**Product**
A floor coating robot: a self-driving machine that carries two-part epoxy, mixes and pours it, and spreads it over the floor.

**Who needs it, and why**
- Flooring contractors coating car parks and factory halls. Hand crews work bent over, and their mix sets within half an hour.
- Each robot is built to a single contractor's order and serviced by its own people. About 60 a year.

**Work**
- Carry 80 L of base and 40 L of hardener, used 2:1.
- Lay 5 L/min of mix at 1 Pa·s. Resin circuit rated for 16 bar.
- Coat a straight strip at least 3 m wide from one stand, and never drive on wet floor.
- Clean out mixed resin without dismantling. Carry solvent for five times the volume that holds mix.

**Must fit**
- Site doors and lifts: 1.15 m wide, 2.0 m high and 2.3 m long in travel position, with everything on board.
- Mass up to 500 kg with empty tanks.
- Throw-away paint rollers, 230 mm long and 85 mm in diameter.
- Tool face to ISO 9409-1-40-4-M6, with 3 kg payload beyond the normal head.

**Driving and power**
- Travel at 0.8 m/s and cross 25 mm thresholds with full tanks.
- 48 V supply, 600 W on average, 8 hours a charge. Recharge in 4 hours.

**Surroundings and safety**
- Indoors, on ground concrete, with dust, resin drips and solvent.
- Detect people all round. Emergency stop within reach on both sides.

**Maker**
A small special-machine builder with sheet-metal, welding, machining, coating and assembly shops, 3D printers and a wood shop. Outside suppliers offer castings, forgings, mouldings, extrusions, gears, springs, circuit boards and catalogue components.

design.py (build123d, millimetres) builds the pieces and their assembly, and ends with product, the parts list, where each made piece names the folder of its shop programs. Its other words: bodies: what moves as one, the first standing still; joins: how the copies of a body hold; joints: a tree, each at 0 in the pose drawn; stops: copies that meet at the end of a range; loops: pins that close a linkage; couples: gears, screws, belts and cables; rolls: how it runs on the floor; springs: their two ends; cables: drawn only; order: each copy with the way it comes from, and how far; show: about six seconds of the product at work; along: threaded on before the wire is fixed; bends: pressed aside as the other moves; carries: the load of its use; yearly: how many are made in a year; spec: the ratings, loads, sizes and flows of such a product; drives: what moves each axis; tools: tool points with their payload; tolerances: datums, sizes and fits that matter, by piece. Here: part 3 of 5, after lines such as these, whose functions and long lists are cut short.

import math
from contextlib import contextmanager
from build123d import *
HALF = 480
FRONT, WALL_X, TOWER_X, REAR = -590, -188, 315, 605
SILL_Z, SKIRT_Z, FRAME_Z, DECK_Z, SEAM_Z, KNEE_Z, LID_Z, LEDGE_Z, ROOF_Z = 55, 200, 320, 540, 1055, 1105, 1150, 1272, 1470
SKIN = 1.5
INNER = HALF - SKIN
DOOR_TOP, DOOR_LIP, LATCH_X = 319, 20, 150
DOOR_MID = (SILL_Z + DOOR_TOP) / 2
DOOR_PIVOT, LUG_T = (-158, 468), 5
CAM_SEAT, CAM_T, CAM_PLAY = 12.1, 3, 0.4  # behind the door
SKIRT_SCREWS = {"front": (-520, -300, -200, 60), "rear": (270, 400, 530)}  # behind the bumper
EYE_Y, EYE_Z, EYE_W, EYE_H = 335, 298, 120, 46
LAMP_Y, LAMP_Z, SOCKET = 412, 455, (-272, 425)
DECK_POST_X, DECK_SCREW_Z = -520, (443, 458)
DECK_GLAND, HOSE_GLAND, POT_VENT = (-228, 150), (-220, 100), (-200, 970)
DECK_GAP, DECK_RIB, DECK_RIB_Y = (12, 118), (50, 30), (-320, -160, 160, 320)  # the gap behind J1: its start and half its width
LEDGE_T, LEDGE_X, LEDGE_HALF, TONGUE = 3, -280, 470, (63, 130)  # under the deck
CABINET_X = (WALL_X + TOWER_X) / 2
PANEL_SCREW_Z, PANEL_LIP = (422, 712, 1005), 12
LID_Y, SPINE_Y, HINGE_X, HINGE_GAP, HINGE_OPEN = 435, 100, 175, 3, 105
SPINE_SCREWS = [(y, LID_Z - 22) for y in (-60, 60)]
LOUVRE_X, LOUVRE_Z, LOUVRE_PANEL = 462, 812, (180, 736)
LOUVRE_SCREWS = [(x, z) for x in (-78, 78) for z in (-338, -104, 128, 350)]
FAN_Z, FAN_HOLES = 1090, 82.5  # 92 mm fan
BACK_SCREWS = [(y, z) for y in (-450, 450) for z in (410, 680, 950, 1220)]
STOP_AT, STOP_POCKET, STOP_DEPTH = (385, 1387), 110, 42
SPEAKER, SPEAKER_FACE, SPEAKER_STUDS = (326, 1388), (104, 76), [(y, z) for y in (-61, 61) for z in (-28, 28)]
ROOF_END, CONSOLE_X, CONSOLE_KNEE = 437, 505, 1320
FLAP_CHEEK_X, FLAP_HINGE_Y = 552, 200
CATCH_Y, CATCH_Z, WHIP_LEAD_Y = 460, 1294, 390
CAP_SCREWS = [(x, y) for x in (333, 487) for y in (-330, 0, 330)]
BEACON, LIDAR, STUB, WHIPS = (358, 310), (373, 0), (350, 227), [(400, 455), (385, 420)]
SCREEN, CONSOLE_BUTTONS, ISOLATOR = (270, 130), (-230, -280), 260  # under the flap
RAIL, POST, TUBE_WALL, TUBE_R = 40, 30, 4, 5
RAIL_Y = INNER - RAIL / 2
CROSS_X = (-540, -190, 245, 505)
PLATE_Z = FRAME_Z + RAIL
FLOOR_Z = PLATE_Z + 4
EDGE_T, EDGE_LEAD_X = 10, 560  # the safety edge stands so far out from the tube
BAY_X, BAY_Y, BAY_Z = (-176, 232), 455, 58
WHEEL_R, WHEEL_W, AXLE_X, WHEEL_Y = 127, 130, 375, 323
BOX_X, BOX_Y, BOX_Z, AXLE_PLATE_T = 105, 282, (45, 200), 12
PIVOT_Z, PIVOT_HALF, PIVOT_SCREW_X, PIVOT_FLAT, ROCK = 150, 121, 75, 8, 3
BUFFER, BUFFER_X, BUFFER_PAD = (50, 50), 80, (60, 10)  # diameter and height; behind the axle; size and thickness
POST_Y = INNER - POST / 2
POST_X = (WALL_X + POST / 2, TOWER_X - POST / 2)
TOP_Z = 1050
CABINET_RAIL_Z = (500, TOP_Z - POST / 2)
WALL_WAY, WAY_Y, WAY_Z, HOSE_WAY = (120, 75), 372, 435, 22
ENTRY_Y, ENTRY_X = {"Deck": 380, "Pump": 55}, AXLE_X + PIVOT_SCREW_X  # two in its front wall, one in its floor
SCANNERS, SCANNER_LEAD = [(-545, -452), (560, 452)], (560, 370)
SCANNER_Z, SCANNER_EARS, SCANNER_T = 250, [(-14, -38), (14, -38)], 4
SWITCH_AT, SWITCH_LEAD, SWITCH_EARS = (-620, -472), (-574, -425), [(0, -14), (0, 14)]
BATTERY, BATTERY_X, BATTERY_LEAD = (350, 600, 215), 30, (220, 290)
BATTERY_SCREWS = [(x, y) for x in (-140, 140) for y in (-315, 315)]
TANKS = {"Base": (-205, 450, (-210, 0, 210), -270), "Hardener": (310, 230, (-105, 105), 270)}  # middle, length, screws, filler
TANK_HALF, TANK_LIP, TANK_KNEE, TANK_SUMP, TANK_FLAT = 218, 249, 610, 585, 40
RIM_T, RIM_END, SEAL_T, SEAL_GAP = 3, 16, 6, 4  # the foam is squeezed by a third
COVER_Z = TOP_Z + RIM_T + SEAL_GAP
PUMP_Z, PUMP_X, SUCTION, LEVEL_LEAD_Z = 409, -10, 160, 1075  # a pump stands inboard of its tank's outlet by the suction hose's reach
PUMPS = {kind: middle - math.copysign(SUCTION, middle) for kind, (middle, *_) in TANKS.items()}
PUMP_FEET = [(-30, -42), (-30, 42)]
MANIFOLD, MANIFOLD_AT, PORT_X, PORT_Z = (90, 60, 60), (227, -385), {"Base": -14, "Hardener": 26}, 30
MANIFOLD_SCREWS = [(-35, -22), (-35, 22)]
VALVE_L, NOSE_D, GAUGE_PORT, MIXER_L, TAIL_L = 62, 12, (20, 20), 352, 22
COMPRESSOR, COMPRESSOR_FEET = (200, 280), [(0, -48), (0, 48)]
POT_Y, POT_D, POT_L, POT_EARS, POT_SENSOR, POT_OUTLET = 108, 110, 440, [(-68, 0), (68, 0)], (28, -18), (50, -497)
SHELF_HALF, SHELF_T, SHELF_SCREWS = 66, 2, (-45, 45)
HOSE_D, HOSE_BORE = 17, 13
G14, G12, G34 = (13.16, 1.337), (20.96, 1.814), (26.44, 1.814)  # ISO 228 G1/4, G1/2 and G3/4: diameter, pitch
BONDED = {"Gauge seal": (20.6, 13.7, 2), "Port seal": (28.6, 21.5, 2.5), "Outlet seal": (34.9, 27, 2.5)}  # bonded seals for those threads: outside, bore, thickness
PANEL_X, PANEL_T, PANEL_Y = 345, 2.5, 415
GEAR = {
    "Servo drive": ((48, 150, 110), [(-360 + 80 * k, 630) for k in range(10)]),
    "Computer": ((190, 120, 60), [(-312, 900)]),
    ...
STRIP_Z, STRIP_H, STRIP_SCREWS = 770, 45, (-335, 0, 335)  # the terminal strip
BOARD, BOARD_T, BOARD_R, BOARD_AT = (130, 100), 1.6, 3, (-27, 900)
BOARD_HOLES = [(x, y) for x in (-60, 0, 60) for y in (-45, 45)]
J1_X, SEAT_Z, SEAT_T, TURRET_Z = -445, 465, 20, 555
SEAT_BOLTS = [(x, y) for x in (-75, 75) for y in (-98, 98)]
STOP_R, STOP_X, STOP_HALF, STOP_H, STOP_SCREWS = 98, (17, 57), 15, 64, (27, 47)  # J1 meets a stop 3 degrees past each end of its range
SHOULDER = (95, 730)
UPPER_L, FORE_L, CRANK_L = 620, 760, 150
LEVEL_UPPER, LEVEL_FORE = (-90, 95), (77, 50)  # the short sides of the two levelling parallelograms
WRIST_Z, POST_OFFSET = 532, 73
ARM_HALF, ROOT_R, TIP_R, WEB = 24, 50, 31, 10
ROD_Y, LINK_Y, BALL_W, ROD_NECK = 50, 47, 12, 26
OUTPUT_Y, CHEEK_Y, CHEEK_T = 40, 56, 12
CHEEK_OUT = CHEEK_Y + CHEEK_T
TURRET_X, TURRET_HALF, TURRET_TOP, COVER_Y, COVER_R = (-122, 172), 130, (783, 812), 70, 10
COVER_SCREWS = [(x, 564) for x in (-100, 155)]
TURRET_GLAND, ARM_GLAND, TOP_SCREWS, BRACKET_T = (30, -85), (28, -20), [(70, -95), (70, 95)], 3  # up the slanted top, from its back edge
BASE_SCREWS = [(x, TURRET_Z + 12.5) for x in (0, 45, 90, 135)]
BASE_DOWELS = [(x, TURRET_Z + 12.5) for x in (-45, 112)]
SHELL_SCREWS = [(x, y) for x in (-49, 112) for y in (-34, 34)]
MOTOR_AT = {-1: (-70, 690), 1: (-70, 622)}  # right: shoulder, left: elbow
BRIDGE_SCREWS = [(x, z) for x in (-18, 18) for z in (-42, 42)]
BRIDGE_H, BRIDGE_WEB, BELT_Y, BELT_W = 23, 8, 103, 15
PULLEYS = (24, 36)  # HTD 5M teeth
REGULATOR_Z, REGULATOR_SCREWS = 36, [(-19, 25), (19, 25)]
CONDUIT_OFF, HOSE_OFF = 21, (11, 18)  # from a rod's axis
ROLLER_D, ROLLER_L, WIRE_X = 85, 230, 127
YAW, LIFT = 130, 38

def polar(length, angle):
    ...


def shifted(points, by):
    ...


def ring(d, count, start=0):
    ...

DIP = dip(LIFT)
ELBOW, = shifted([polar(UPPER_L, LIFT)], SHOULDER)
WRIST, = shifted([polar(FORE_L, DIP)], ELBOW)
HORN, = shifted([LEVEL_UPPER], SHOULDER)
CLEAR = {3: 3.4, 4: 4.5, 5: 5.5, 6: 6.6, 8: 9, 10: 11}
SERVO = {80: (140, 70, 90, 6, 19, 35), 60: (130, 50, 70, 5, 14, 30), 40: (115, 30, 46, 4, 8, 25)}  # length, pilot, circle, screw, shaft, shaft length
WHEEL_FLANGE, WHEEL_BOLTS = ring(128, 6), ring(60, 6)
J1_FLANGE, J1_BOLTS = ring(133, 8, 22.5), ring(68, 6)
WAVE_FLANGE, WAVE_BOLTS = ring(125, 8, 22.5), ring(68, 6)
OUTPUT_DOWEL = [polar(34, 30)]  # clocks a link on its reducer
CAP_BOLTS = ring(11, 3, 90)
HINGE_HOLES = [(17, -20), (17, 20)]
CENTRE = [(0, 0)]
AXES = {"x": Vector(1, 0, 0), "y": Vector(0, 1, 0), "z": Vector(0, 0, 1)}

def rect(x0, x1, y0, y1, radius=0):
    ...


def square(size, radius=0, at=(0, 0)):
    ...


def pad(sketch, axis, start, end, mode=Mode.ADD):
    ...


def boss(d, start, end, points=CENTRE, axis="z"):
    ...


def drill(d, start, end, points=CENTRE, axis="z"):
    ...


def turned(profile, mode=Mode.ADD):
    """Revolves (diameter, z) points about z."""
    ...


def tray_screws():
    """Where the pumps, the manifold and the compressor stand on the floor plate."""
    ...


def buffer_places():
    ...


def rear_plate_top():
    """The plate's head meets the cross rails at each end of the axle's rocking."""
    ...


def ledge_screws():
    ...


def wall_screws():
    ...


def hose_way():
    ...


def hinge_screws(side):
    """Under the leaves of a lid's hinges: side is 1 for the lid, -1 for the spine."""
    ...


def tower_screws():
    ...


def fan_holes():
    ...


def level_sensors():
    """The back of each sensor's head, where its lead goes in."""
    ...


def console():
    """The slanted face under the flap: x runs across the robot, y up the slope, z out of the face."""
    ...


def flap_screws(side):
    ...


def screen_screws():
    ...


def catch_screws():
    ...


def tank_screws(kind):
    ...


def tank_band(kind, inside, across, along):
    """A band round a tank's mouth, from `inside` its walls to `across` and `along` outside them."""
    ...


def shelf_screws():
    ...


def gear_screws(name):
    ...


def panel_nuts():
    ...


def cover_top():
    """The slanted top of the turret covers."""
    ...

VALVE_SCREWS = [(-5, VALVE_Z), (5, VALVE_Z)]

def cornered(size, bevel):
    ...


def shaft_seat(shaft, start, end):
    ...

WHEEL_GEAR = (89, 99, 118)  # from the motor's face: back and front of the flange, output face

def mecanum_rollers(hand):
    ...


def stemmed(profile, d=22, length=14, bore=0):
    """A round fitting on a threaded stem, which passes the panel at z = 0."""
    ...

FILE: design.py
def make_filter_mat():
    """Over the air way behind a louvre panel."""
    with BuildPart() as part:
        pad(rect(-60, 60, 460, FAN_Z - 55, 5), "z", 0, 8)
    return part.part


PUMP_PORT, PUMP_INLET, PUMP_OUTLET = CABINET_X - PUMP_X, 65, (50, 40)


def make_metering_pump():
    """z = 0 bears on the bracket; the inlet points to -x, and the outlet, opposite, has an elbow toward +z."""
    _, _, circle, screw, _, _ = SERVO[60]
    with BuildPart() as part:
        pad(cornered(64, 5), "z", 0, 12)
        boss(56, 12, 52)
        pad(square(70, 8), "z", 52, 116)
        boss(25, -PUMP_INLET, 0, [(0, PUMP_PORT)], "x")
        boss(24, 0, PUMP_OUTLET[0] + 12, [(0, PUMP_PORT)], "x")
        boss(HOSE_BORE, PUMP_PORT, PUMP_PORT + PUMP_OUTLET[1], [(PUMP_OUTLET[0], 0)])
        boss(26, 116, 140)  # relief valve
        drill(33, 0, 40.2)
        drill(12.1, 0, 100)
        drill(26.2, 67.8, 100)
        drill(screw, 0, 11, ring(circle, 4, 45))
    return part.part


def make_pump_shaft():
    with BuildPart() as part:
        turned([(0, 2), (32, 2), (32, 40), (12, 40), (12, 68), (26, 68), (26, 99.8), (0, 99.8)])
        shaft_seat(14, 2, 28)
    return part.part


def make_ball_valve():
    """With a strainer, and a hose tail below."""
    with BuildPart() as part:
        turned([(19, 16), (G34[0], 16), (G34[0], 0), (36, 0), (40, -4), (40, -28), (25, -32), (25, -56), (19, -56)])
        boss(12, 18, 34, [(0, -16)], "y")
        pad(rect(-8, 70, -24, -8, 6), "y", 34, 37)
    return part.part


def nosed_valve():
    """Screws into a G1/2 port on a bonded seal; its nose, with the poppet, reaches the wall of the manifold's bore."""
    nose = BONDED["Port seal"][2] + (MANIFOLD[1] - HOSE_BORE) / 2
    turned([(9, -nose), (NOSE_D - 0.1, -nose), (NOSE_D - 0.1, -14), (G12[0], -14), (G12[0], 0), (28, 0), (28, VALVE_L - TAIL_L - 3), (HOSE_BORE, VALVE_L - TAIL_L), (HOSE_BORE, VALVE_L), (9, VALVE_L)])


def make_check_valve():
    with BuildPart() as part:
        nosed_valve()
    return part.part


def make_injection_valve():
    """With a gauge port ahead of the poppet, where only one component stands."""
    along, out = GAUGE_PORT
    with BuildPart() as part:
        nosed_valve()
        boss(22, 6, out, [(0, along)], "y")
        drill(G14[0], out - 11, out, [(0, along)], "y")
        drill(3, 0, out, [(0, along)], "y")
    return part.part


def make_static_mixer():
    """Its 24 elements fill 312 of the barrel; they are left out."""
    barrel = MIXER_L - TAIL_L
    return stemmed([(28, 0), (28, 12), (18, 14), (18, barrel - 3), (HOSE_BORE, barrel), (HOSE_BORE, MIXER_L), (10.5, MIXER_L), (10.5, barrel - 3), (HOSE_BORE, barrel - 6)], G12[0], 14, HOSE_BORE)


def make_pressure_sensor():
    return stemmed([(22, 0), (22, 44), (12, 46), (12, 58), (0, 58)], G14[0], 12)


def tank_seal(kind):
    """Stuck under the cover at z = 0, and drawn as thick as it is when free."""
    with BuildPart() as part:
        pad(tank_band(kind, 1, 11, 11), "z", -SEAL_T, 0)
    return part.part


def make_level_sensor():
    return stemmed([(34, 0), (34, 36), (14, 40), (14, 52), (0, 52)], length=20)


def make_filler_cap():
    """A flanged neck with a vented cap."""
    with BuildPart() as part:
        turned([(100, 0), (146, 0), (146, 10), (112, 10), (112, 26), (122, 26), (122, 46, 5), (0, 46), (0, 40), (100, 40)])
        drill(4, 0, 9.5, ring(132, 4, 45))
    return part.part


def make_air_compressor():
    with BuildPart() as part:
        pad(rect(-32, 32, -58, 58, 6), "z", 0, 4)
        turned([(0, 4), (70, 4), (70, 96), (76, 98), (76, 136), (14, 140), (14, 152), (0, 152)])
        drill(CLEAR[6], 0, 4, COMPRESSOR_FEET)
    return part.part


def make_flush_pot():
    """Hangs by its flange at z = 0. Both solenoid valves are in the block under it; unpowered, they shut the outlet and vent the pot."""
    out, low = POT_OUTLET
    with BuildPart() as part:
        turned([(0, -POT_L), (POT_D, -POT_L, 16), (POT_D, 12, 3), (0, 12)])
        pad(rect(-80, 80, -60, 60, 10), "z", 0, 3)
        drill(CLEAR[6], 0, 3, POT_EARS)
        boss(40, 12, 34, [(0, 28)])
        boss(48, 34, 52, [(0, 28)])  # filler cap
        boss(24, 12, 40, [POT_SENSOR])
        boss(14, 12, 44, [(-POT_SENSOR[0], POT_SENSOR[1])])  # safety valve
        pad(rect(TAIL_L - out, out - TAIL_L, -22, 22, 3), "z", low - 15, -POT_L)
        boss(HOSE_BORE, 0, out, [(0, low)], "x")
    return part.part


def make_air_valve():
    """Clips on the fore rod, which runs along x."""
    with BuildPart() as part:
        boss(30, -14, 14, axis="x")
        pad(rect(-26, 26, -12, 12, 3), "z", 13, 42)
        pad(rect(-26, -2, -11, 11, 3), "z", 42, 66)
        boss(11, 42, 58, [(14, 0)])
        drill(22, -30, 30, axis="x")
    return part.part


def make_hose_clip():
    """Holds the conduit and the hose to a rod, which runs along x."""
    seats = (((0, 0), 22), ((-CONDUIT_OFF, 0), 18.4), ((-HOSE_OFF[0], HOSE_OFF[1]), HOSE_D + 0.4))
    with BuildPart() as part:
        for at, d in seats:
            boss(d + 3, -4, 4, [at], "x")
        for at, d in seats:
            drill(d, -4, 4, [at], "x")
    return part.part


def make_air_regulator():
    with BuildPart() as part:
        pad(rect(-25, 25, -17, 14, 3), "z", 0, 20)
        drill(CLEAR[4], 0, 20, shifted(REGULATOR_SCREWS, (0, -REGULATOR_Z)))
    return part.part


def make_air_fittings():
    with BuildPart() as part:
        boss(18, 20, 44)
        boss(13, -60, 0, [(0, 34)], "x")
        boss(13, -34, 46, [(-56, 34)], "y")
        boss(13, 4, 34, [(-56, 38), (-56, -26)])
    return part.part


def make_dispensing_valve():
    """About its nozzle's axis, at the height of its screws."""
    with BuildPart() as part:
        pad(square(40, 3), "z", -26, 28)
        turned([(0, -26), (30, -26), (30, -90), (22, -94), (22, -146), (0, -146)])
        boss(13, -28, 0, [(0, -120)], "x")  # air port
        drill(12, -146, -133)
        drill(CLEAR[4], -20, 20, [(y, 0) for y, _ in VALVE_SCREWS], "x")
    return part.part


def make_nozzle():
    """The valve's wetted end, with the hose tail and the needle's seat."""
    with BuildPart() as part:
        turned([(0, -136), (12, -136), (12, -146), (20, -146), (20, -214), (12, -222), (9, -240), (0, -240)])
        boss(HOSE_BORE, 0, 10 + TAIL_L, [(0, -190)], "y")  # hose tail
    return part.part


def make_roller():
    half = ROLLER_L / 2
    with BuildPart() as part:
        turned([(0, 24.5 - half), (6.3, 24.5 - half), (6.3, -half), (ROLLER_D, -half, 5), (ROLLER_D, half, 5), (6.3, half), (6.3, half - 24.5), (0, half - 24.5)])
    return part.part


# ======================================================================== assembly: places, bodies and order

PLACES, BODIES, JOINS, JOINTS, COUPLES, LOOPS, DRIVES, STOPS, SPRINGS, WHEELS = {}, {}, [], [], [], [], [], [], [], []
STEPS, FASTENERS, BENDS = [[]], {}, []
UP, DOWN, FORE, AFT, LEFT, RIGHT = (0, 0, 1), (0, 0, -1), (-1, 0, 0), (1, 0, 0), (0, -1, 0), (0, 1, 0)
HERE, HALF_TURN, OVER = Location(), Rot(0, 0, 180), Rot(180, 0, 0)


def facing(origin, way, across=None):
    return Location(Plane(origin, x_dir=across, z_dir=way))


def spot(axis, at, point):
    u, v = point[:2]
    return {"x": (at, u, v), "y": (u, at, v), "z": (u, v, at)}[axis]


def listed(vector):
    return [round(v, 5) + 0.0 for v in vector]


class Link:
    """A rigid body, and the frame in which its pieces are placed."""

    def __init__(self, name, frame=HERE):
        self.name, self.frame = name, frame
        BODIES.setdefault(name, [])

    def at(self, place):
        return Link(self.name, self.frame * place)

    def point(self, *xyz):
        return listed((self.frame * Pos(*xyz)).position)

    def way(self, way):
        return listed(((self.frame * Pos(*way)).position - self.frame.position).normalized())

    def add(self, piece, place=HERE):
        PLACES.setdefault(piece, []).append(self.frame * place)
        BODIES[self.name].append(f"{piece}-{len(PLACES[piece])}")
        return BODIES[self.name][-1]

    def fit(self, copies, way=UP, travel=60):
        STEPS[-1].append({"put": list(copies), "from": self.way(way), "travel": travel} if STEPS[-1] else {"put": list(copies)})
        return copies

    def put(self, piece, place=HERE, way=UP, travel=60, to=(), join="weld"):
        copy, = self.fit([self.add(piece, place)], way, travel)
        JOINS.extend([copy, other, join] for other in to)
        return copy

    def by_way(self, *moves):
        """The last piece reaches its straight move by these, listed from its place outward."""
        step = STEPS[-1][-1]
        travel = step.pop("travel")
        step["path"] = [[v * travel for v in step.pop("from")], *(listed(Vector(self.way(move)) * Vector(move).length) for move in moves)]

    def row(self, piece, axis, at, points, side, travel):
        """Like pieces on a face, their z along that side of the axis."""
        way = tuple(AXES[axis] * side)
        return self.fit([self.add(piece, facing(spot(axis, at, p), way)) for p in points], way, travel)

    def screws(self, kind, d, length, axis, at, points, side):
        """Those without a lock nut go in with medium thread lock."""
        name = f"{kind} screw M{d}x{length}"
        FASTENERS[name] = {"bought": f"{ {'Cap': 'ISO4762', 'Button': 'ISO7380', 'Set': 'ISO4026'}[kind]} M{d}x{length}"}
        return self.row(name, axis, at, points, side, length + 12)

    def clinch(self, d, sheet, axis, at, points, side):
        JOINS.extend([copy, sheet, "press"] for copy in self.row(f"Clinch nut M{d}", axis, at, points, side, 6))

    def lining(self, piece, sheet, at, way, join="snap"):
        """Keeps cables off the edge of a hole."""
        self.put(piece, facing(at, way, RIGHT), way, 15, [sheet], join)

    def panel_fitting(self, pieces, d, sheet=SKIN, travel=45):
        """Goes through a panel at z = 0, with its nut behind."""
        copies = self.fit([self.add(piece) for piece in pieces], UP, travel)
        self.put(f"Panel nut M{d}", Pos(0, 0, -sheet) * OVER, DOWN, travel)
        return copies[0]

    def joint(self, name, on, at=(0, 0, 0), axis=UP, kind="hinge", **more):
        JOINTS.append({"name": name, "type": kind, "on": on.name, "moves": self.name, "at": self.point(*at), "axis": self.way(axis), **more})
        return name


@contextmanager
def aside(name, link, way=UP, travel=300, **more):
    """What is put within is built on the bench, and brought in as one."""
    STEPS.append([])
    yield
    steps = STEPS.pop()
    STEPS[-1].append({"group": name, "steps": steps})
    STEPS[-1].append({"put": ["@" + name], "from": link.way(way), "travel": travel, **more})


def swung(frame, at, angle):
    return frame * Pos(at[0], 0, at[1]) * Rot(0, -angle, 0)


def motor(size, length, mount, rotor):
    """Pushes a servo in from behind its flange, its key into the hub's keyway, and screws it on."""
    _, _, circle, screw, _, reach = SERVO[size]
    pair = mount.fit([mount.add(f"Servo {size}"), rotor.add(f"Servo {size} rotor")], DOWN, reach + 15)
    mount.screws("Cap", screw, length, "z", -8, ring(circle, 4, 45), -1)
    return pair


def drive(joint, pair, rated, peak, speed, brake=True):
    DRIVES.append({"joint": joint, "by": pair, "rated": rated, "peak": peak, "speed": speed, "brake": brake})


chassis = Link("chassis")
SIDES = {-1: "left", 1: "right"}


def sealed(link, piece, seal, travel):
    """Screws a fitting into the port at z = 0, on a bonded seal. Returns the fitting's own frame."""
    link.put(seal, HERE, UP, 8)
    seated = link.at(Pos(0, 0, BONDED[seal][2]))
    seated.put(piece, HERE, UP, travel)
    return seated


ENTRIES = {name: facing((TOWER_X + SKIN, y, WAY_Z), AFT, RIGHT) for name, y in ENTRY_Y.items()}
ENTRIES["Floor"] = facing((ENTRY_X, 0, FLOOR_Z), UP, RIGHT)
SCANNER_PLACES = [Pos(*at, 0) * turn for at, turn in zip(SCANNERS, (HALF_TURN, HERE))]


def weld_frame():
    rail_z = FRAME_Z + RAIL / 2
    plate = chassis.put("Floor plate")
    chassis.clinch(6, plate, "z", PLATE_Z, tray_screws(), -1)
    sides = [chassis.put("Side rail", Pos(0, s * RAIL_Y, rail_z) * (HERE if s > 0 else OVER), DOWN, to=[plate]) for s in SIDES]
    for s, rail in zip(SIDES, sides):
        chassis.put("Door pin", Pos(DOOR_PIVOT[0], s * DOOR_PIVOT[1], PLATE_Z - 45), DOWN, to=[rail], join="press")
    cross = [chassis.put("Cross rail", Pos(x, 0, rail_z), DOWN, to=[plate, *sides]) for x in CROSS_X]
    for at in buffer_places():
        chassis.put("Buffer pad", Pos(*at, PLATE_Z - BUFFER_PAD[1]), DOWN, to=[plate, cross[3]])
    with aside("battery bay", chassis, DOWN, 60):
        bay = chassis.put("Battery bay", to=cross[1:3])
        chassis.clinch(6, bay, "z", BAY_Z, shifted(BATTERY_SCREWS, (BATTERY_X, 0)), -1)
        for s in SIDES:
            chassis.put("Door lug", Pos(DOOR_PIVOT[0], s * DOOR_PIVOT[1], BAY_Z + 3) * (HERE if s > 0 else HALF_TURN), (0, s, 0), to=[bay])
    ends = [chassis.put("Front axle plate", Pos(-AXLE_X, s * (BOX_Y + AXLE_PLATE_T / 2), WHEEL_R), DOWN, 300, to=cross[:2]) for s in SIDES]
    chassis.put("Front axle box", Pos(-AXLE_X, 0, 0), DOWN, 200, to=ends)
    hangers = [chassis.put("Axle hanger", Pos(x, 0, PIVOT_Z), DOWN, 300, to=[rail]) for x, rail in zip(CROSS_X[2:], cross[2:])]
    for place, rail in zip(SCANNER_PLACES, sides):
        chassis.put("Scanner bracket", place, DOWN, 300, to=[rail])
    for s in SIDES:
        chassis.put("Bumper tube", Pos(0, 0, (PLATE_Z + FLOOR_Z) / 2) * (HERE if s > 0 else OVER), (0, s, 0), 540, to=[plate])
        chassis.put("Turret beam", Pos(J1_X, 0, (SEAT_Z + FLOOR_Z) / 2) * (HERE if s > 0 else OVER), UP, 120, to=[plate])
        chassis.put("Deck post", Pos(DECK_POST_X, s * POST_Y, 0) * (HERE if s > 0 else HALF_TURN), UP, 120, to=[plate])
    posts = {(x, s): chassis.put("Post", Pos(x, s * POST_Y, 0) * (HERE if s > 0 else HALF_TURN), UP, 200, to=[plate]) for x in POST_X for s in SIDES}
    for z in CABINET_RAIL_Z:
        for x, turn in zip(POST_X, (HERE, HALF_TURN)):
            chassis.put("Cabinet rail", Pos(x, 0, z) * turn, UP, TOP_Z + 30 - z, to=[posts[x, s] for s in SIDES])
    for s in SIDES:
        chassis.put("Cabinet tie", Pos(CABINET_X, s * POST_Y, CABINET_RAIL_Z[1]), to=[posts[x, s] for x in POST_X])
    for s, hanger in zip((-1, 1), hangers):
        chassis.put("Axle bush", facing((AXLE_X + s * (PIVOT_HALF + 3), 0, PIVOT_Z), (-s, 0, 0)), (-s, 0, 0), 30, [hanger], "press")
    return cross


def fit_running_gear(cross):
    axle = Link("rear axle", Pos(AXLE_X, 0, 0))
    along = facing((0, 0, PIVOT_Z), AFT, UP)
    buffers = [chassis.put("Axle buffer", Pos(*at, PLATE_Z - BUFFER_PAD[1]), DOWN) for at in buffer_places()]
    chassis.row("Lock nut M10", "z", FLOOR_Z, buffer_places(), 1, 35)
    with aside("rear axle", axle, DOWN):
        box = axle.put("Rear axle box")
        axle.put("Pivot tube", along, AFT, 260, to=[box])
        plates = [axle.put("Rear axle plate", Pos(0, s * (BOX_Y + AXLE_PLATE_T / 2), WHEEL_R), (0, s, 0), to=[box]) for s in SIDES]
        for (_, y), plate, buffer in zip(buffer_places(), plates, buffers):
            BENDS.append([buffer, axle.put("Buffer pad", Pos(BUFFER_X, y, rear_plate_top() - BUFFER_PAD[1]), to=[plate])])
    axle.put("Pivot pin", along, AFT, 380)
    axle.screws("Set", 8, 10, "z", PIVOT_Z + PIVOT_FLAT + 10, [(PIVOT_SCREW_X, 0)], 1)
    axle.joint("axle rock", chassis, (0, 0, PIVOT_Z), AFT, range=[-ROCK, ROCK], holds_by="load")  # it follows an uneven floor, against the buffers
    STOPS.extend({"joint": "axle rock", "at": s * ROCK, "between": [plate, cross[2]]} for s, plate in zip(SIDES, plates))
    for end, carrier_link, x in (("front", chassis, -AXLE_X), ("rear", axle, 0)):
        for s, side in SIDES.items():
            name, hand = f"{end} {side} wheel", s if end == "rear" else -s
            mount = carrier_link.at(facing((x, s * (WHEEL_Y - WHEEL_GEAR[2]), WHEEL_R), (0, s, 0), AFT))
            wheel, rotor = Link(name, mount.frame), Link(name + " rotor", mount.frame)
            with aside(name + " drive", mount, UP, 460):
                _, hub, out = mount.fit([mount.add("Wheel gearbox"), rotor.add("Wheel gearbox input"), wheel.add("Wheel gearbox output")])
                pair = motor(80, 20, mount, rotor)
            mount.screws("Cap", 6, 20, "z", WHEEL_GEAR[1], WHEEL_FLANGE, 1)
            face = wheel.at(Pos(0, 0, WHEEL_GEAR[2]))
            centre = face.add("Right-hand mecanum wheel" if hand > 0 else "Left-hand mecanum wheel")
            rollers = [face.add("Right-hand mecanum roller" if hand > 0 else "Left-hand mecanum roller", place) for place in mecanum_rollers(hand)]  # they spin freely on their pins
            face.fit([centre, *rollers], UP, 200)
            face.screws("Cap", 6, 25, "z", 14, WHEEL_BOLTS, 1)
            wheel.joint(name, carrier_link, (0, 0, WHEEL_GEAR[2] + WHEEL_W / 2), (0, 0, s))
            rotor.joint(rotor.name, carrier_link, axis=(0, 0, s))
            COUPLES.append({"follows": rotor.name, "drive": name, "ratio": 40, "between": [hub, out], "unit": True})
            drive(name, pair, 90, 270, 450)
            WHEELS.append([name, *rollers])
    return axle


def fit_turret_drive(turret):
    mount = chassis.at(Pos(J1_X, 0, SEAT_Z))
    rotor = Link("turret rotor", mount.frame)
    with aside("turret drive", mount, UP, 700):
        mount.put("Turret seat")
        _, hub, out = mount.fit([mount.add("J1 reducer"), rotor.add("J1 reducer input"), turret.add("J1 reducer output", Pos(0, 0, SEAT_Z))])
        mount.screws("Cap", 6, 35, "z", 40, J1_FLANGE, 1)
        pair = motor(80, 20, mount, rotor)
        for s in SIDES:
            mount.put("Turret stop", Pos(0, s * STOP_R, SEAT_T))
            mount.screws("Cap", 8, 70, "z", SEAT_T + STOP_H - 9, [(x, s * STOP_R) for x in STOP_SCREWS], 1)
    mount.screws("Cap", 10, 40, "z", SEAT_T, SEAT_BOLTS, 1)
    mount.row("Lock nut M10", "z", -5, SEAT_BOLTS, -1, 25)
    turret.joint("J1 turret", chassis, (0, 0, TURRET_Z), range=[90 - YAW, 270 - YAW])
    rotor.joint(rotor.name, chassis)
    COUPLES.append({"follows": rotor.name, "drive": "J1 turret", "ratio": 121, "between": [hub, out], "unit": True})
    drive("J1 turret", pair, 167, 412, 45)


def skirt(end):
    sheet = chassis.put(end.capitalize() + " skirt", HERE, DOWN, 360)
    for s in SIDES:
        chassis.screws("Button", 4, 8, "y", s * HALF, [(x, FRAME_Z + RAIL / 2) for x in SKIRT_SCREWS[end]], s)
    return sheet


def fit_underbody():
    for s in SIDES:
        chassis.put("Depth camera", Pos(CROSS_X[0], s * EYE_Y, FRAME_Z), FORE, 200)
        chassis.screws("Cap", 4, 8, "z", FRAME_Z - 4, [(CROSS_X[0], s * EYE_Y + k) for k in (-20, 20)], -1)
    chassis.put("Bumper switch", Pos(*SWITCH_AT, PLATE_Z), DOWN, 340)
    chassis.screws("Cap", 4, 8, "z", PLATE_Z - 4, shifted(SWITCH_EARS, SWITCH_AT), -1)
    chassis.lining("Plate grommet", "Floor plate-1", (*SWITCH_LEAD, FLOOR_Z), UP)
    chassis.lining("Battery grommet", "Battery bay-1", (BAY_X[1] - 3, *BATTERY_LEAD), FORE)
    chassis.by_way((0, 340, 0))
    for at in (SCANNER_LEAD, (EDGE_LEAD_X, 0)):
        chassis.lining("Plate lead seal", "Floor plate-1", (*at, FLOOR_Z), UP)
    chassis.put("Floor entry plate", ENTRIES["Floor"], UP, 15, ["Floor plate-1"], "snap")
    # The battery is charged in place; a workshop slides it out onto a lift table at the bay's height
    chassis.put("Battery", Pos(BATTERY_X, 0, BAY_Z + 3), LEFT, 850)
    for s in SIDES:
        chassis.screws("Cap", 6, 12, "z", BAY_Z + 6, [(BATTERY_X + x, y) for x, y in BATTERY_SCREWS if y * s > 0], 1)
        chassis.by_way((0, s * 240, 0))
    chassis.lining("Sheet grommet", skirt("front"), (FRONT, SWITCH_LEAD[1], PLATE_Z - 20), FORE)
    for s, side in SIDES.items():
        door = Link(side + " door")
        lock = door.at(facing((LATCH_X, s * HALF, DOOR_MID), (0, s, 0), AFT))
        handle = Link(side + " latch", lock.frame)
        with aside(door.name, door, DOWN, 6):
            door.put("Battery door", Pos(0, 0, DOOR_MID) * (HERE if s > 0 else OVER))
            pair = lock.fit([lock.add("Latch"), handle.add("Latch handle")])
            lock.put("Panel nut M22", Pos(0, 0, -SKIN) * OVER, DOWN)
            handle.put("Latch cam", Pos(0, 0, -CAM_SEAT), DOWN)
            handle.screws("Button", 5, 8, "z", -CAM_SEAT, CENTRE, -1)
        door.by_way((0, s * 100, 0))
        pivot = (DOOR_PIVOT[0], s * DOOR_PIVOT[1])
        chassis.row("Shoulder screw", "z", BAY_Z - 3, [pivot], -1, 20)
        handle.joint(handle.name, door, axis=(0, 0, s), range=[0, 90], holds_by=pair)
        door.joint(door.name, chassis, (*pivot, DOOR_MID), (0, 0, s), range=[0, 98], after={handle.name: 90}, holds_by="hand")
    chassis.lining("Sheet grommet", skirt("rear"), (REAR, 0, PLATE_Z - 20), AFT)
    for place in SCANNER_PLACES:
        chassis.at(place).put("Scanner", Pos(0, 0, SCANNER_Z), DOWN, 140)
        chassis.at(place).screws("Cap", 4, 8, "z", SCANNER_Z - 4, SCANNER_EARS, -1)
    for k, s in enumerate(SIDES, 1):
        chassis.put("Safety edge", Pos(0, 0, (PLATE_Z + FLOOR_Z) / 2) * (HERE if s > 0 else OVER), (0, s, 0), 540, [f"Bumper tube-{k}"], "glue")


def pump_mount(kind):
    """Its x points inboard, to the outlet and the motor's plugs."""
    return chassis.at(facing((PUMP_X - 4, PUMPS[kind], PUMP_Z), AFT, RIGHT if TANKS[kind][0] < 0 else LEFT))


FITTINGS = {}
pot = chassis.at(Pos(CABINET_X, POT_Y, TOP_Z + SHELF_T))


def fit_metering():
    tray = chassis.at(Pos(0, 0, FLOOR_Z + SKIN))
    tray.put("Drip tray", Pos(0, 0, -SKIN), UP, 720)
    for kind, y in PUMPS.items():
        name, foot, mount = kind.lower() + " pump", tray.at(Pos(PUMP_X, y, 0)), pump_mount(kind)
        rotor = Link(name, mount.frame)
        with aside(name, foot, UP, 720):
            foot.put("Pump bracket")
            mount.fit([mount.add("Metering pump", Pos(0, 0, 4)), rotor.add("Pump shaft", Pos(0, 0, 4))])
            drive(name, motor(60, 20, mount, rotor), 1.27, 3.8, 6000, False)
        foot.screws("Cap", 6, 16, "z", 4, PUMP_FEET, 1)
        rotor.joint(name, chassis)
    block = tray.at(Pos(*MANIFOLD_AT, 0))
    long, wide, high = MANIFOLD
    with aside("manifold", block, UP, 720):  # mixer and valves lie right behind the left side panel
        block.put("Manifold")
        for kind, x in PORT_X.items():
            valve = FITTINGS[kind] = sealed(block.at(facing((x, wide / 2, PORT_Z), RIGHT, FORE)), "Injection valve", "Port seal", 35)
            FITTINGS[kind + " gauge"] = sealed(valve.at(facing((0, *GAUGE_PORT[::-1]), RIGHT)), "Pressure sensor", "Gauge seal", 20)
        FITTINGS["Flush"] = sealed(block.at(Pos(max(PORT_X.values()), 0, high)), "Check valve", "Port seal", 35)
    block.screws("Cap", 6, 70, "z", high, MANIFOLD_SCREWS, 1)
    FITTINGS["Mixer"] = sealed(block.at(facing((-long / 2, 0, PORT_Z), FORE)), "Static mixer", "Port seal", 25)
    chassis.by_way((0, 0, 20), (-380, 0, 0))
    tray.put("Air compressor", Pos(*COMPRESSOR, 0), UP, 720)
    tray.screws("Cap", 6, 16, "z", 4, shifted(COMPRESSOR_FEET, COMPRESSOR), 1)
    with aside("pot shelf", pot, UP, 60):
        pot.clinch(6, pot.put("Pot shelf", Pos(0, 0, -SHELF_T)), "z", -SHELF_T, POT_EARS, -1)
    pot.screws("Button", 4, 8, "z", 0, shelf_screws(), 1)
    pot.put("Flush pot", HERE, UP, 540)
    pot.screws("Cap", 6, 12, "z", 3, POT_EARS, 1)
    for kind, (middle, length, _, filler) in TANKS.items():
        vessel = chassis.at(Pos(CABINET_X, middle, 0))
        with aside(kind.lower() + " tank", vessel, UP, 600):
            shell = vessel.put(kind + " tank")
            vessel.put("Tank outlet", Pos(0, 0, TANK_SUMP), DOWN, to=[shell])
            ends = [vessel.put("Tank end", Pos(0, s * (length + SKIN) / 2, 0), (0, s, 0), to=[shell]) for s in SIDES]
            vessel.put(kind + " tank rim", Pos(0, 0, TOP_Z), to=[shell, *ends])
            seal = BONDED["Outlet seal"][2]
            vessel.put("Outlet seal", Pos(0, 0, TANK_SUMP - 24 - seal), DOWN, 8)
            vessel.put("Ball valve", Pos(0, 0, TANK_SUMP - 24 - seal), DOWN, 30)
        vessel.row("Cover spacer", "z", TOP_Z + RIM_T, tank_screws(kind), 1, 20)
        cover = vessel.at(Pos(0, 0, COVER_Z + SKIN))
        with aside(kind.lower() + " tank cover", cover, UP, 100):
            sheet = cover.put(kind + " tank cover", Pos(0, 0, -SKIN))
            cover.put(kind + " tank seal", Pos(0, 0, -SKIN), DOWN, to=[sheet], join="glue")
            cover.put("Filler cap", Pos(0, filler - middle, 0))
            cover.screws("Button", 4, 10, "z", -SKIN, shifted(ring(132, 4, 45), (0, filler - middle)), -1)
            cover.at(Pos(150, 0, 0)).panel_fitting(["Level sensor"], 22)
        cover.screws("Button", 4, 16, "z", 0, tank_screws(kind), 1)

def hinges(fixed, moving, places, name):
    """Screws torque hinges to the moving sheet; each place has x toward it and z out of the sheet."""
    pairs = []
    for place in places:
        pairs.append(moving.at(place).fit([fixed.add("Hinge leaf", place), moving.add("Hinge flap", place)]))
        moving.at(place).screws("Button", 4, 6, "z", -SKIN, HINGE_HOLES, -1)
    moving.at(places[0]).joint(name, fixed, (0, 0, 6), LEFT, range=[0, HINGE_OPEN], holds_by=pairs[0])
    STOPS.append({"joint": name, "at": HINGE_OPEN, "between": pairs[0]})


def fit_cabinet():
    front = chassis.put("Front wall", HERE, UP, 800)
    chassis.screws("Button", 4, 8, "x", WALL_X - SKIN, wall_screws(), -1)
    chassis.lining("Hose grommet", front, (WALL_X - SKIN, *hose_way()), FORE)
    chassis.lining("Sheet lead seal", front, (WALL_X - SKIN, *POT_VENT), FORE)
    chassis.lining("Wall edge trim", front, (WALL_X - SKIN, WAY_Y, WAY_Z), FORE, "press")  # edge trim grips both faces of the sheet
    with aside("tower", chassis, UP, 780):
        shell = chassis.put("Tower shell")
        chassis.put("Tower ledge", to=[shell])
        chassis.clinch(4, shell, "x", REAR - 2 * SKIN, BACK_SCREWS, -1)
        for s in SIDES:
            wall = chassis.at(facing((LOUVRE_X, s * HALF, LOUVRE_Z), (0, s, 0), (-s, 0, 0)))
            wall.clinch(4, shell, "z", -SKIN, LOUVRE_SCREWS, -1)
            studs = [chassis.add("Fan stud", facing((x, s * HALF, z), (0, -s, 0))) for x, z in fan_holes()]
            JOINS.extend([stud, shell, "press"] for stud in chassis.fit(studs, (0, s, 0), 45))
            chassis.put("Fan", facing((LOUVRE_X, s * INNER, FAN_Z), (0, -s, 0), AFT), (0, -s, 0), 45)
            chassis.row("Lock nut M4", "y", s * (INNER - 25), fan_holes(), -s, 15)
            chassis.put("Filter mat", facing((LOUVRE_X, s * INNER, 0), (0, -s, 0), (s, 0, 0)), (0, -s, 0), 60, [shell], "glue")
            wall.put("Louvre panel")
            wall.screws("Button", 4, 6, "z", SKIN, LOUVRE_SCREWS, 1)
    for name in ENTRY_Y:
        chassis.put(name + " entry plate", ENTRIES[name], AFT, 15, [shell], "snap")
    for _, y in level_sensors().values():
        chassis.lining("Sheet lead seal", shell, (TOWER_X + SKIN, y, LEVEL_LEAD_Z), AFT)
    face = chassis.at(facing((PANEL_X, 0, 0), AFT, RIGHT))
    with aside("control panel", chassis, AFT, 360):
        panel = chassis.put("Control panel")
        face.clinch(4, panel, "z", -PANEL_T, panel_nuts(), -1)
        posts = [face.add("Standoff", Pos(y, z, -PANEL_T)) for y, z in shifted(BOARD_HOLES, BOARD_AT)]
        JOINS.extend([post, panel, "press"] for post in face.fit(posts, DOWN, 20))
        face.put("IO board", Pos(*BOARD_AT, 12 - PANEL_T))
        face.screws("Cap", 3, 8, "z", 12 - PANEL_T + BOARD_T, shifted(BOARD_HOLES, BOARD_AT), 1)
        face.put("Terminal strip", Pos(0, STRIP_Z, 0), UP, 80)
        face.screws("Button", 4, 8, "z", 2.5, [(y, STRIP_Z) for y in STRIP_SCREWS], 1)
        for name, (_, places) in GEAR.items():
            face.fit([face.add(name, Pos(*at, 0)) for at in places], UP, 130)
            face.screws("Button", 4, 8, "z", 2.5, gear_screws(name), 1)
    chassis.screws("Button", 4, 10, "x", TOWER_X + SKIN + PANEL_T, tower_screws(), 1)
    top = chassis.at(Pos(CABINET_X, 0, 0))
    with aside("lids", top, UP, 400):
        spine = top.put("Spine")
        for s, x in ((1, WALL_X + SKIN), (-1, TOWER_X - SKIN)):
            chassis.clinch(4, spine, "x", x, SPINE_SCREWS, s)
        for s, side in SIDES.items():
            fixed = top.at(HERE if s > 0 else HALF_TURN)
            lid = Link(side + " lid", fixed.frame)
            with aside(lid.name, lid, UP, 130):
                lid.put("Lid grip", HERE, DOWN, to=[lid.put("Lid")])
                hinges(fixed, lid, [facing((x, SPINE_Y + HINGE_GAP / 2, LID_Z), UP, RIGHT) for x in (-HINGE_X, HINGE_X)], lid.name)
            fixed.screws("Button", 4, 6, "z", LID_Z - SKIN, hinge_screws(-1), -1)
    chassis.screws("Button", 4, 6, "x", WALL_X - SKIN, SPINE_SCREWS, -1)
    chassis.screws("Button", 4, 6, "x", TOWER_X + SKIN, SPINE_SCREWS, 1)
    for s in SIDES:
        panel = top.at(HERE if s > 0 else HALF_TURN)
        panel.put("Side panel", HERE, RIGHT, PANEL_LIP + 0.5)
        panel.by_way((0, 0, 12), (0, 60, 0))
        panel.screws("Button", 4, 8, "y", HALF, [(x - CABINET_X, z) for x in POST_X for z in PANEL_SCREW_Z], 1)


def fit_cap():
    roof, desk = chassis.at(Pos(0, 0, ROOF_Z)), chassis.at(Location(console()))
    with aside("cap", chassis, UP, 100):
        shell = chassis.put("Cap shell")
        chassis.clinch(4, shell, "z", LEDGE_Z + SKIN, CAP_SCREWS[:3], 1)
        JOINS.extend([stud, shell, "press"] for stud in chassis.fit([chassis.add("Speaker stud", facing((TOWER_X, *p), AFT)) for p in shifted(SPEAKER_STUDS, SPEAKER)], FORE, 20))
        for s in SIDES:
            chassis.put("Stop pocket", facing((STOP_AT[0], s * INNER, STOP_AT[1]), (0, s, 0), AFT), UP, 160, to=[shell])
        with aside("cap roof", chassis, AFT, 260):
            top = chassis.put("Cap roof", to=[shell])
            chassis.clinch(4, top, "z", LEDGE_Z + SKIN, CAP_SCREWS[3:], 1)
            chassis.by_way((-60, 0, 0))
        chassis.lining("Sheet grommet", top, (CONSOLE_X, WHIP_LEAD_Y, CATCH_Z), AFT)
        for s in SIDES:
            chassis.at(facing((STOP_AT[0], s * (INNER - STOP_DEPTH + SKIN), STOP_AT[1]), (0, s, 0))).panel_fitting(["Stop button", "Stop mushroom"], 22, travel=90)
            chassis.put("Flap catch", facing((CONSOLE_X, s * CATCH_Y, CATCH_Z), AFT, RIGHT), AFT)
        chassis.screws("Button", 4, 10, "x", CONSOLE_X - SKIN, catch_screws(), -1)
        chassis.by_way((-40, 0, 0), (0, 0, -60))
        chassis.put("Speaker", facing((TOWER_X, *SPEAKER), FORE, RIGHT), AFT, 50)
        chassis.by_way((0, 0, -180))
        chassis.row("Lock nut M4", "x", TOWER_X + SKIN + 4, shifted(SPEAKER_STUDS, SPEAKER), 1, 50)
        chassis.by_way((0, 0, -180))
        for pieces, at, d in ((["Beacon", "Beacon lens"], BEACON, 22), (["Stub antenna"], STUB, 12)):
            roof.at(Pos(*at, 0)).panel_fitting(pieces, d, travel=20)
            chassis.by_way((35, 0, 0), (0, 0, -200))
        roof.put("Lidar", Pos(*LIDAR, 0))
        roof.screws("Button", 4, 8, "z", -SKIN, shifted(ring(56, 3), LIDAR), -1)
        desk.put("Touch screen", HERE, UP, 90)
        desk.screws("Button", 4, 8, "z", -SKIN, screen_screws(), -1)
        chassis.by_way((-12, 0, 0), (0, 0, -200))
        for piece, x in (("Start button", CONSOLE_BUTTONS[0]), ("Reset button", CONSOLE_BUTTONS[1]), ("Main switch", ISOLATOR)):
            desk.at(Pos(x, 0, 0)).panel_fitting([piece], 22)
        flap = Link("flap")
        with aside("flap", flap, UP, 320):
            flap.put("Flap")
            hinges(chassis, flap, [Pos(ROOF_END + HINGE_GAP / 2, s * FLAP_HINGE_Y, ROOF_Z) for s in SIDES], "flap")
        roof.screws("Button", 4, 6, "z", -SKIN, flap_screws(-1), -1)
    chassis.screws("Button", 4, 8, "z", LEDGE_Z - SKIN, CAP_SCREWS, -1)
    for at in WHIPS:
        roof.put("Whip antenna", Pos(*at, 0), to=[top], join="magnet")
    chassis.put("Back panel", HERE, AFT, 10)
    chassis.by_way((0, 0, 12), (60, 0, 0))
    chassis.screws("Button", 4, 8, "x", REAR, BACK_SCREWS, 1)


def fit_ledge():
    with aside("deck ledge", chassis, UP, 120):
        chassis.put("Deck ledge")
        chassis.at(Pos(*DECK_GLAND, DECK_Z - SKIN)).panel_fitting(["Conduit gland"], 28, LEDGE_T)
        chassis.at(Pos(*HOSE_GLAND, DECK_Z - SKIN)).panel_fitting(["Hose gland"], 25, LEDGE_T)
    chassis.screws("Button", 4, 12, "x", WALL_X - SKIN - LEDGE_T, ledge_screws(), -1)


def fit_deck():
    """It goes on last: in over the bumper, down, and back under the turret."""
    with aside("deck", chassis, FORE, 100):
        apron = chassis.put("Deck apron")
        top = chassis.put("Deck top", to=[apron])
        for y in DECK_RIB_Y:
            chassis.put("Deck rib", Pos(0, y, 0), DOWN, 200, to=[top, apron])
        for s in SIDES:
            lamp = chassis.at(facing((FRONT, s * LAMP_Y, LAMP_Z), FORE, LEFT))
            lamp.fit([lamp.add("Work lamp"), lamp.add("Lamp glass")])
            lamp.screws("Button", 5, 8, "z", -SKIN, [(0, -16), (0, 16)], -1)
        chassis.at(facing((FRONT, *SOCKET), FORE)).panel_fitting(["Charge socket"], 28)
    chassis.by_way((0, 0, 9.5), (-350, 0, 0))
    for s in SIDES:
        chassis.screws("Button", 4, 8, "y", s * HALF, [(DECK_POST_X, z) for z in DECK_SCREW_Z], s)


def shoulder_drive(side, name, joint, link, turned_pieces):
    """One cheek with its reducer, motor and belt. turned_pieces puts on what the reducer turns."""
    out, small, large = (0, side, 0), *(f"Pulley {teeth}T" for teeth in PULLEYS)
    gear = turret.at(facing((SHOULDER[0], side * CHEEK_OUT, SHOULDER[1]), (0, -side, 0), AFT))
    bridge = turret.at(facing((MOTOR_AT[side][0], side * CHEEK_OUT, MOTOR_AT[side][1]), out, AFT))
    mount = bridge.at(Pos(0, 0, BRIDGE_H - BRIDGE_WEB))
    shaft, rotor = Link(name + " input", gear.frame), Link(name + " rotor", mount.frame)
    with aside(name + " drive", turret, out, 15):
        turret.put("Left cheek" if side > 0 else "Right cheek", Pos(0, CHEEK_Y if side > 0 else -CHEEK_OUT, 0))
        flange = link.add("Wave reducer output", facing((0, side * CHEEK_OUT, 0), (0, -side, 0), AFT))
        _, generator, _ = gear.fit([gear.add("Wave reducer"), shaft.add("Wave generator"), flange], DOWN)
        gear.screws("Cap", 6, 25, "z", -12, WAVE_FLANGE, -1)
        turned_pieces()
    turret.by_way((0, 0, 320))
    turret.screws("Cap", 8, 25, "y", side * CHEEK_OUT, BASE_SCREWS, side)
    turret.by_way((0, side * 45, 0), (0, 0, 320))
    with aside(name + " motor", bridge, UP, 120):
        bridge.put("Motor bridge")
        pair = motor(60, 16, mount, rotor)
    turret.by_way((0, 0, 320))
    bridge.screws("Cap", 5, 25, "z", BRIDGE_H - 8, BRIDGE_SCREWS, 1)
    wheels = []
    for piece, hub, way in ((small, rotor.at(Pos(0, 0, BELT_Y - CHEEK_OUT - BRIDGE_H + BRIDGE_WEB)), UP), (large, shaft.at(Pos(0, 0, CHEEK_OUT - BELT_Y)), DOWN)):
        wheels.append(hub.put(piece, HERE, way))
        hub.screws("Set", 5, 8, "x", 15, CENTRE, 1)
    band = turret.add(name.capitalize() + " belt", Pos(0, side * BELT_Y, 0))
    STEPS[-1].append({"put": [band], "in_place": "wound"})  # an endless belt, slipped over the pulleys with the bridge slid in
    shaft.joint(shaft.name, turret, axis=(0, 0, side))
    rotor.joint(rotor.name, turret, axis=(0, 0, -side))
    COUPLES.append({"follows": shaft.name, "drive": joint, "ratio": -120, "between": [generator, flange], "unit": True})
    COUPLES.append({"follows": rotor.name, "drive": shaft.name, "between": wheels, "belt": band})
    drive(joint, pair, 160, 430, 30)


def bearing(size, inner, outer, place, housing, way=UP, travel=30):
    """Pressed into its seat from +z of its place; the outer ring is on `outer`."""
    rings = outer.at(place).fit([inner.add(f"Bearing {size} inner ring", inner.frame.inverse() * outer.frame * place), outer.add(f"Bearing {size} outer ring", place)], way, travel)
    JOINS.append([rings[1], housing, "press"])


def pivot_eye(eye, fork, arm, size):
    """The bearings and the sleeve in an arm's eye, about the pivot."""
    for side in (-1, 1):
        bearing(size, fork, eye, facing((0, side * (ARM_HALF - 15), 0), (0, side, 0)), arm)
        if side < 0:
            Link(fork.name, eye.frame).put("Bearing sleeve", facing((0, 15 - ARM_HALF, 0), RIGHT), RIGHT, 50)


def pivot_cap(link, y, piece="Pivot cap"):
    end = link.at(facing((0, y, 0), (0, math.copysign(1, y), 0), AFT) * (HERE if y > 0 else HALF_TURN))
    end.put(piece, HERE, UP, 20)
    end.screws("Button", 4, 12, "z", 5, CAP_BOLTS, 1)


def link_rod_on(piece, rod, centres, y, ends, fittings=()):
    """A rod with a rod end and a lock nut at each end; the balls go with the two links in `ends`."""
    with aside(rod.name, rod, UP, 150):
        bar = rod.put(piece, Pos(0, y, 0))
        for fitting, along in fittings:
            rod.put(fitting, Pos(along, y, 0), AFT, centres - along + 20, [bar], "clamp")
        for place, link in zip((Pos(0, y, 0), Pos(centres, y, 0) * HALF_TURN), ends):
            eye = rod.at(place)
            with aside(f"{rod.name} end at the {link.name}", eye, FORE, 40):
                eye.fit([eye.add("Rod end"), Link(link.name, eye.frame).add("Rod end ball")])
                eye.put("Thin nut M8", facing((ROD_NECK - 4, 0, 0), AFT), AFT, 30)


def through_bolt(link, at, head, nut_y, length=40):
    side = math.copysign(1, head)
    link.screws("Cap", 8, length, "y", head, [at], side)
    link.row("Lock nut M8", "y", nut_y, [at], -side, 18)


turret = Link("turret", Pos(J1_X, 0, 0) * Rot(0, 0, YAW))
upper = Link("upper arm", swung(turret.frame, SHOULDER, LIFT))
crank = Link("crank", swung(turret.frame, SHOULDER, DIP + 180))
fore = Link("forearm", swung(turret.frame, ELBOW, DIP))
triangle = Link("elbow triangle", swung(turret.frame, ELBOW, 0))
wrist = Link("wrist", swung(turret.frame, WRIST, 0))
drive_link = Link("drive link", swung(turret.frame, shifted([polar(CRANK_L, DIP + 180)], SHOULDER)[0], LIFT))
upper_rod = Link("upper rod", swung(turret.frame, HORN, LIFT))
fore_rod = Link("fore rod", swung(turret.frame, shifted([LEVEL_FORE], ELBOW)[0], DIP))
post = wrist.at(Pos(POST_OFFSET, 0, 0))
head = Link("head", Pos(*post.point(0, 0, -WRIST_Z)))
frame = Link("roller frame", head.frame)
turret_top = turret.at(Location(cover_top()))
conduit_end, arm_start = (turret_top.at(Pos(*at, -SKIN)) for at in (TURRET_GLAND, ARM_GLAND))
BALL_IN, BALL_OUT = ROD_Y - BALL_W / 2, ROD_Y + BALL_W / 2


def fit_turret():
    with aside("turret base", turret, UP, 300):
        shell = turret.put("Turret shell")
        for s in SIDES:
            turret.clinch(4, shell, "y", s * (TURRET_HALF - SKIN - 2), COVER_SCREWS, -s)
        base = turret.put("Turret base", HERE, UP, 280)
        turret.screws("Button", 5, 12, "z", TURRET_Z - 2, SHELL_SCREWS, -1)
        stud = turret.screws("Cap", 10, 20, "z", TURRET_Z - 2, [(STOP_R, 0)], -1)
        turret.put("Stop ring", Pos(STOP_R, 0, TURRET_Z - 11), DOWN, 20, stud, "press")
        turret.put("Dowel 6x20", Pos(*OUTPUT_DOWEL[0], TURRET_Z - 9), DOWN, 25, [base], "press")
        for s in SIDES:
            JOINS.extend([pin, base, "press"] for pin in turret.row("Dowel 6x20", "y", s * (CHEEK_Y - 11), BASE_DOWELS, s, 25))
    turret.screws("Cap", 10, 30, "z", TURRET_Z + 14, J1_BOLTS, 1)

    def arm():
        hub = upper.at(facing((0, -OUTPUT_Y, 0), RIGHT, AFT))
        hub.put("Dowel 6x30", Pos(*OUTPUT_DOWEL[0], -7), UP, 40, [hub.put("Shoulder hub")], "press")

    def lever():
        (x, z), = OUTPUT_DOWEL
        crank.put("Dowel 6x20", facing((x, ARM_HALF + 4, z), RIGHT), LEFT, 30, [crank.put("Crank", HERE, LEFT)], "press")
        crank.screws("Cap", 8, 20, "y", ARM_HALF + 10, WAVE_BOLTS, -1)

    shoulder_drive(-1, "shoulder", "J2 shoulder", upper, arm)
    upper.put("Upper arm", HERE, RIGHT, 7.5)
    turret.by_way((0, 0, 200))
    upper.screws("Cap", 8, 50, "y", -3, WAVE_BOLTS, 1)
    shoulder_drive(1, "elbow", "J3 elbow", crank, lever)
    # Mastering: J1 against a stop; J2 and J3 with a level on the upper arm's back and on the forearm
    # The controller also keeps the angle between upper arm and forearm within 45 to 148 degrees; each range is given alone
    upper.joint("J2 shoulder", turret, axis=LEFT, range=[10 - LIFT, 75 - LIFT])
    crank.joint("J3 elbow", turret, axis=LEFT, range=[round(-75 - DIP), round(-5 - DIP)])
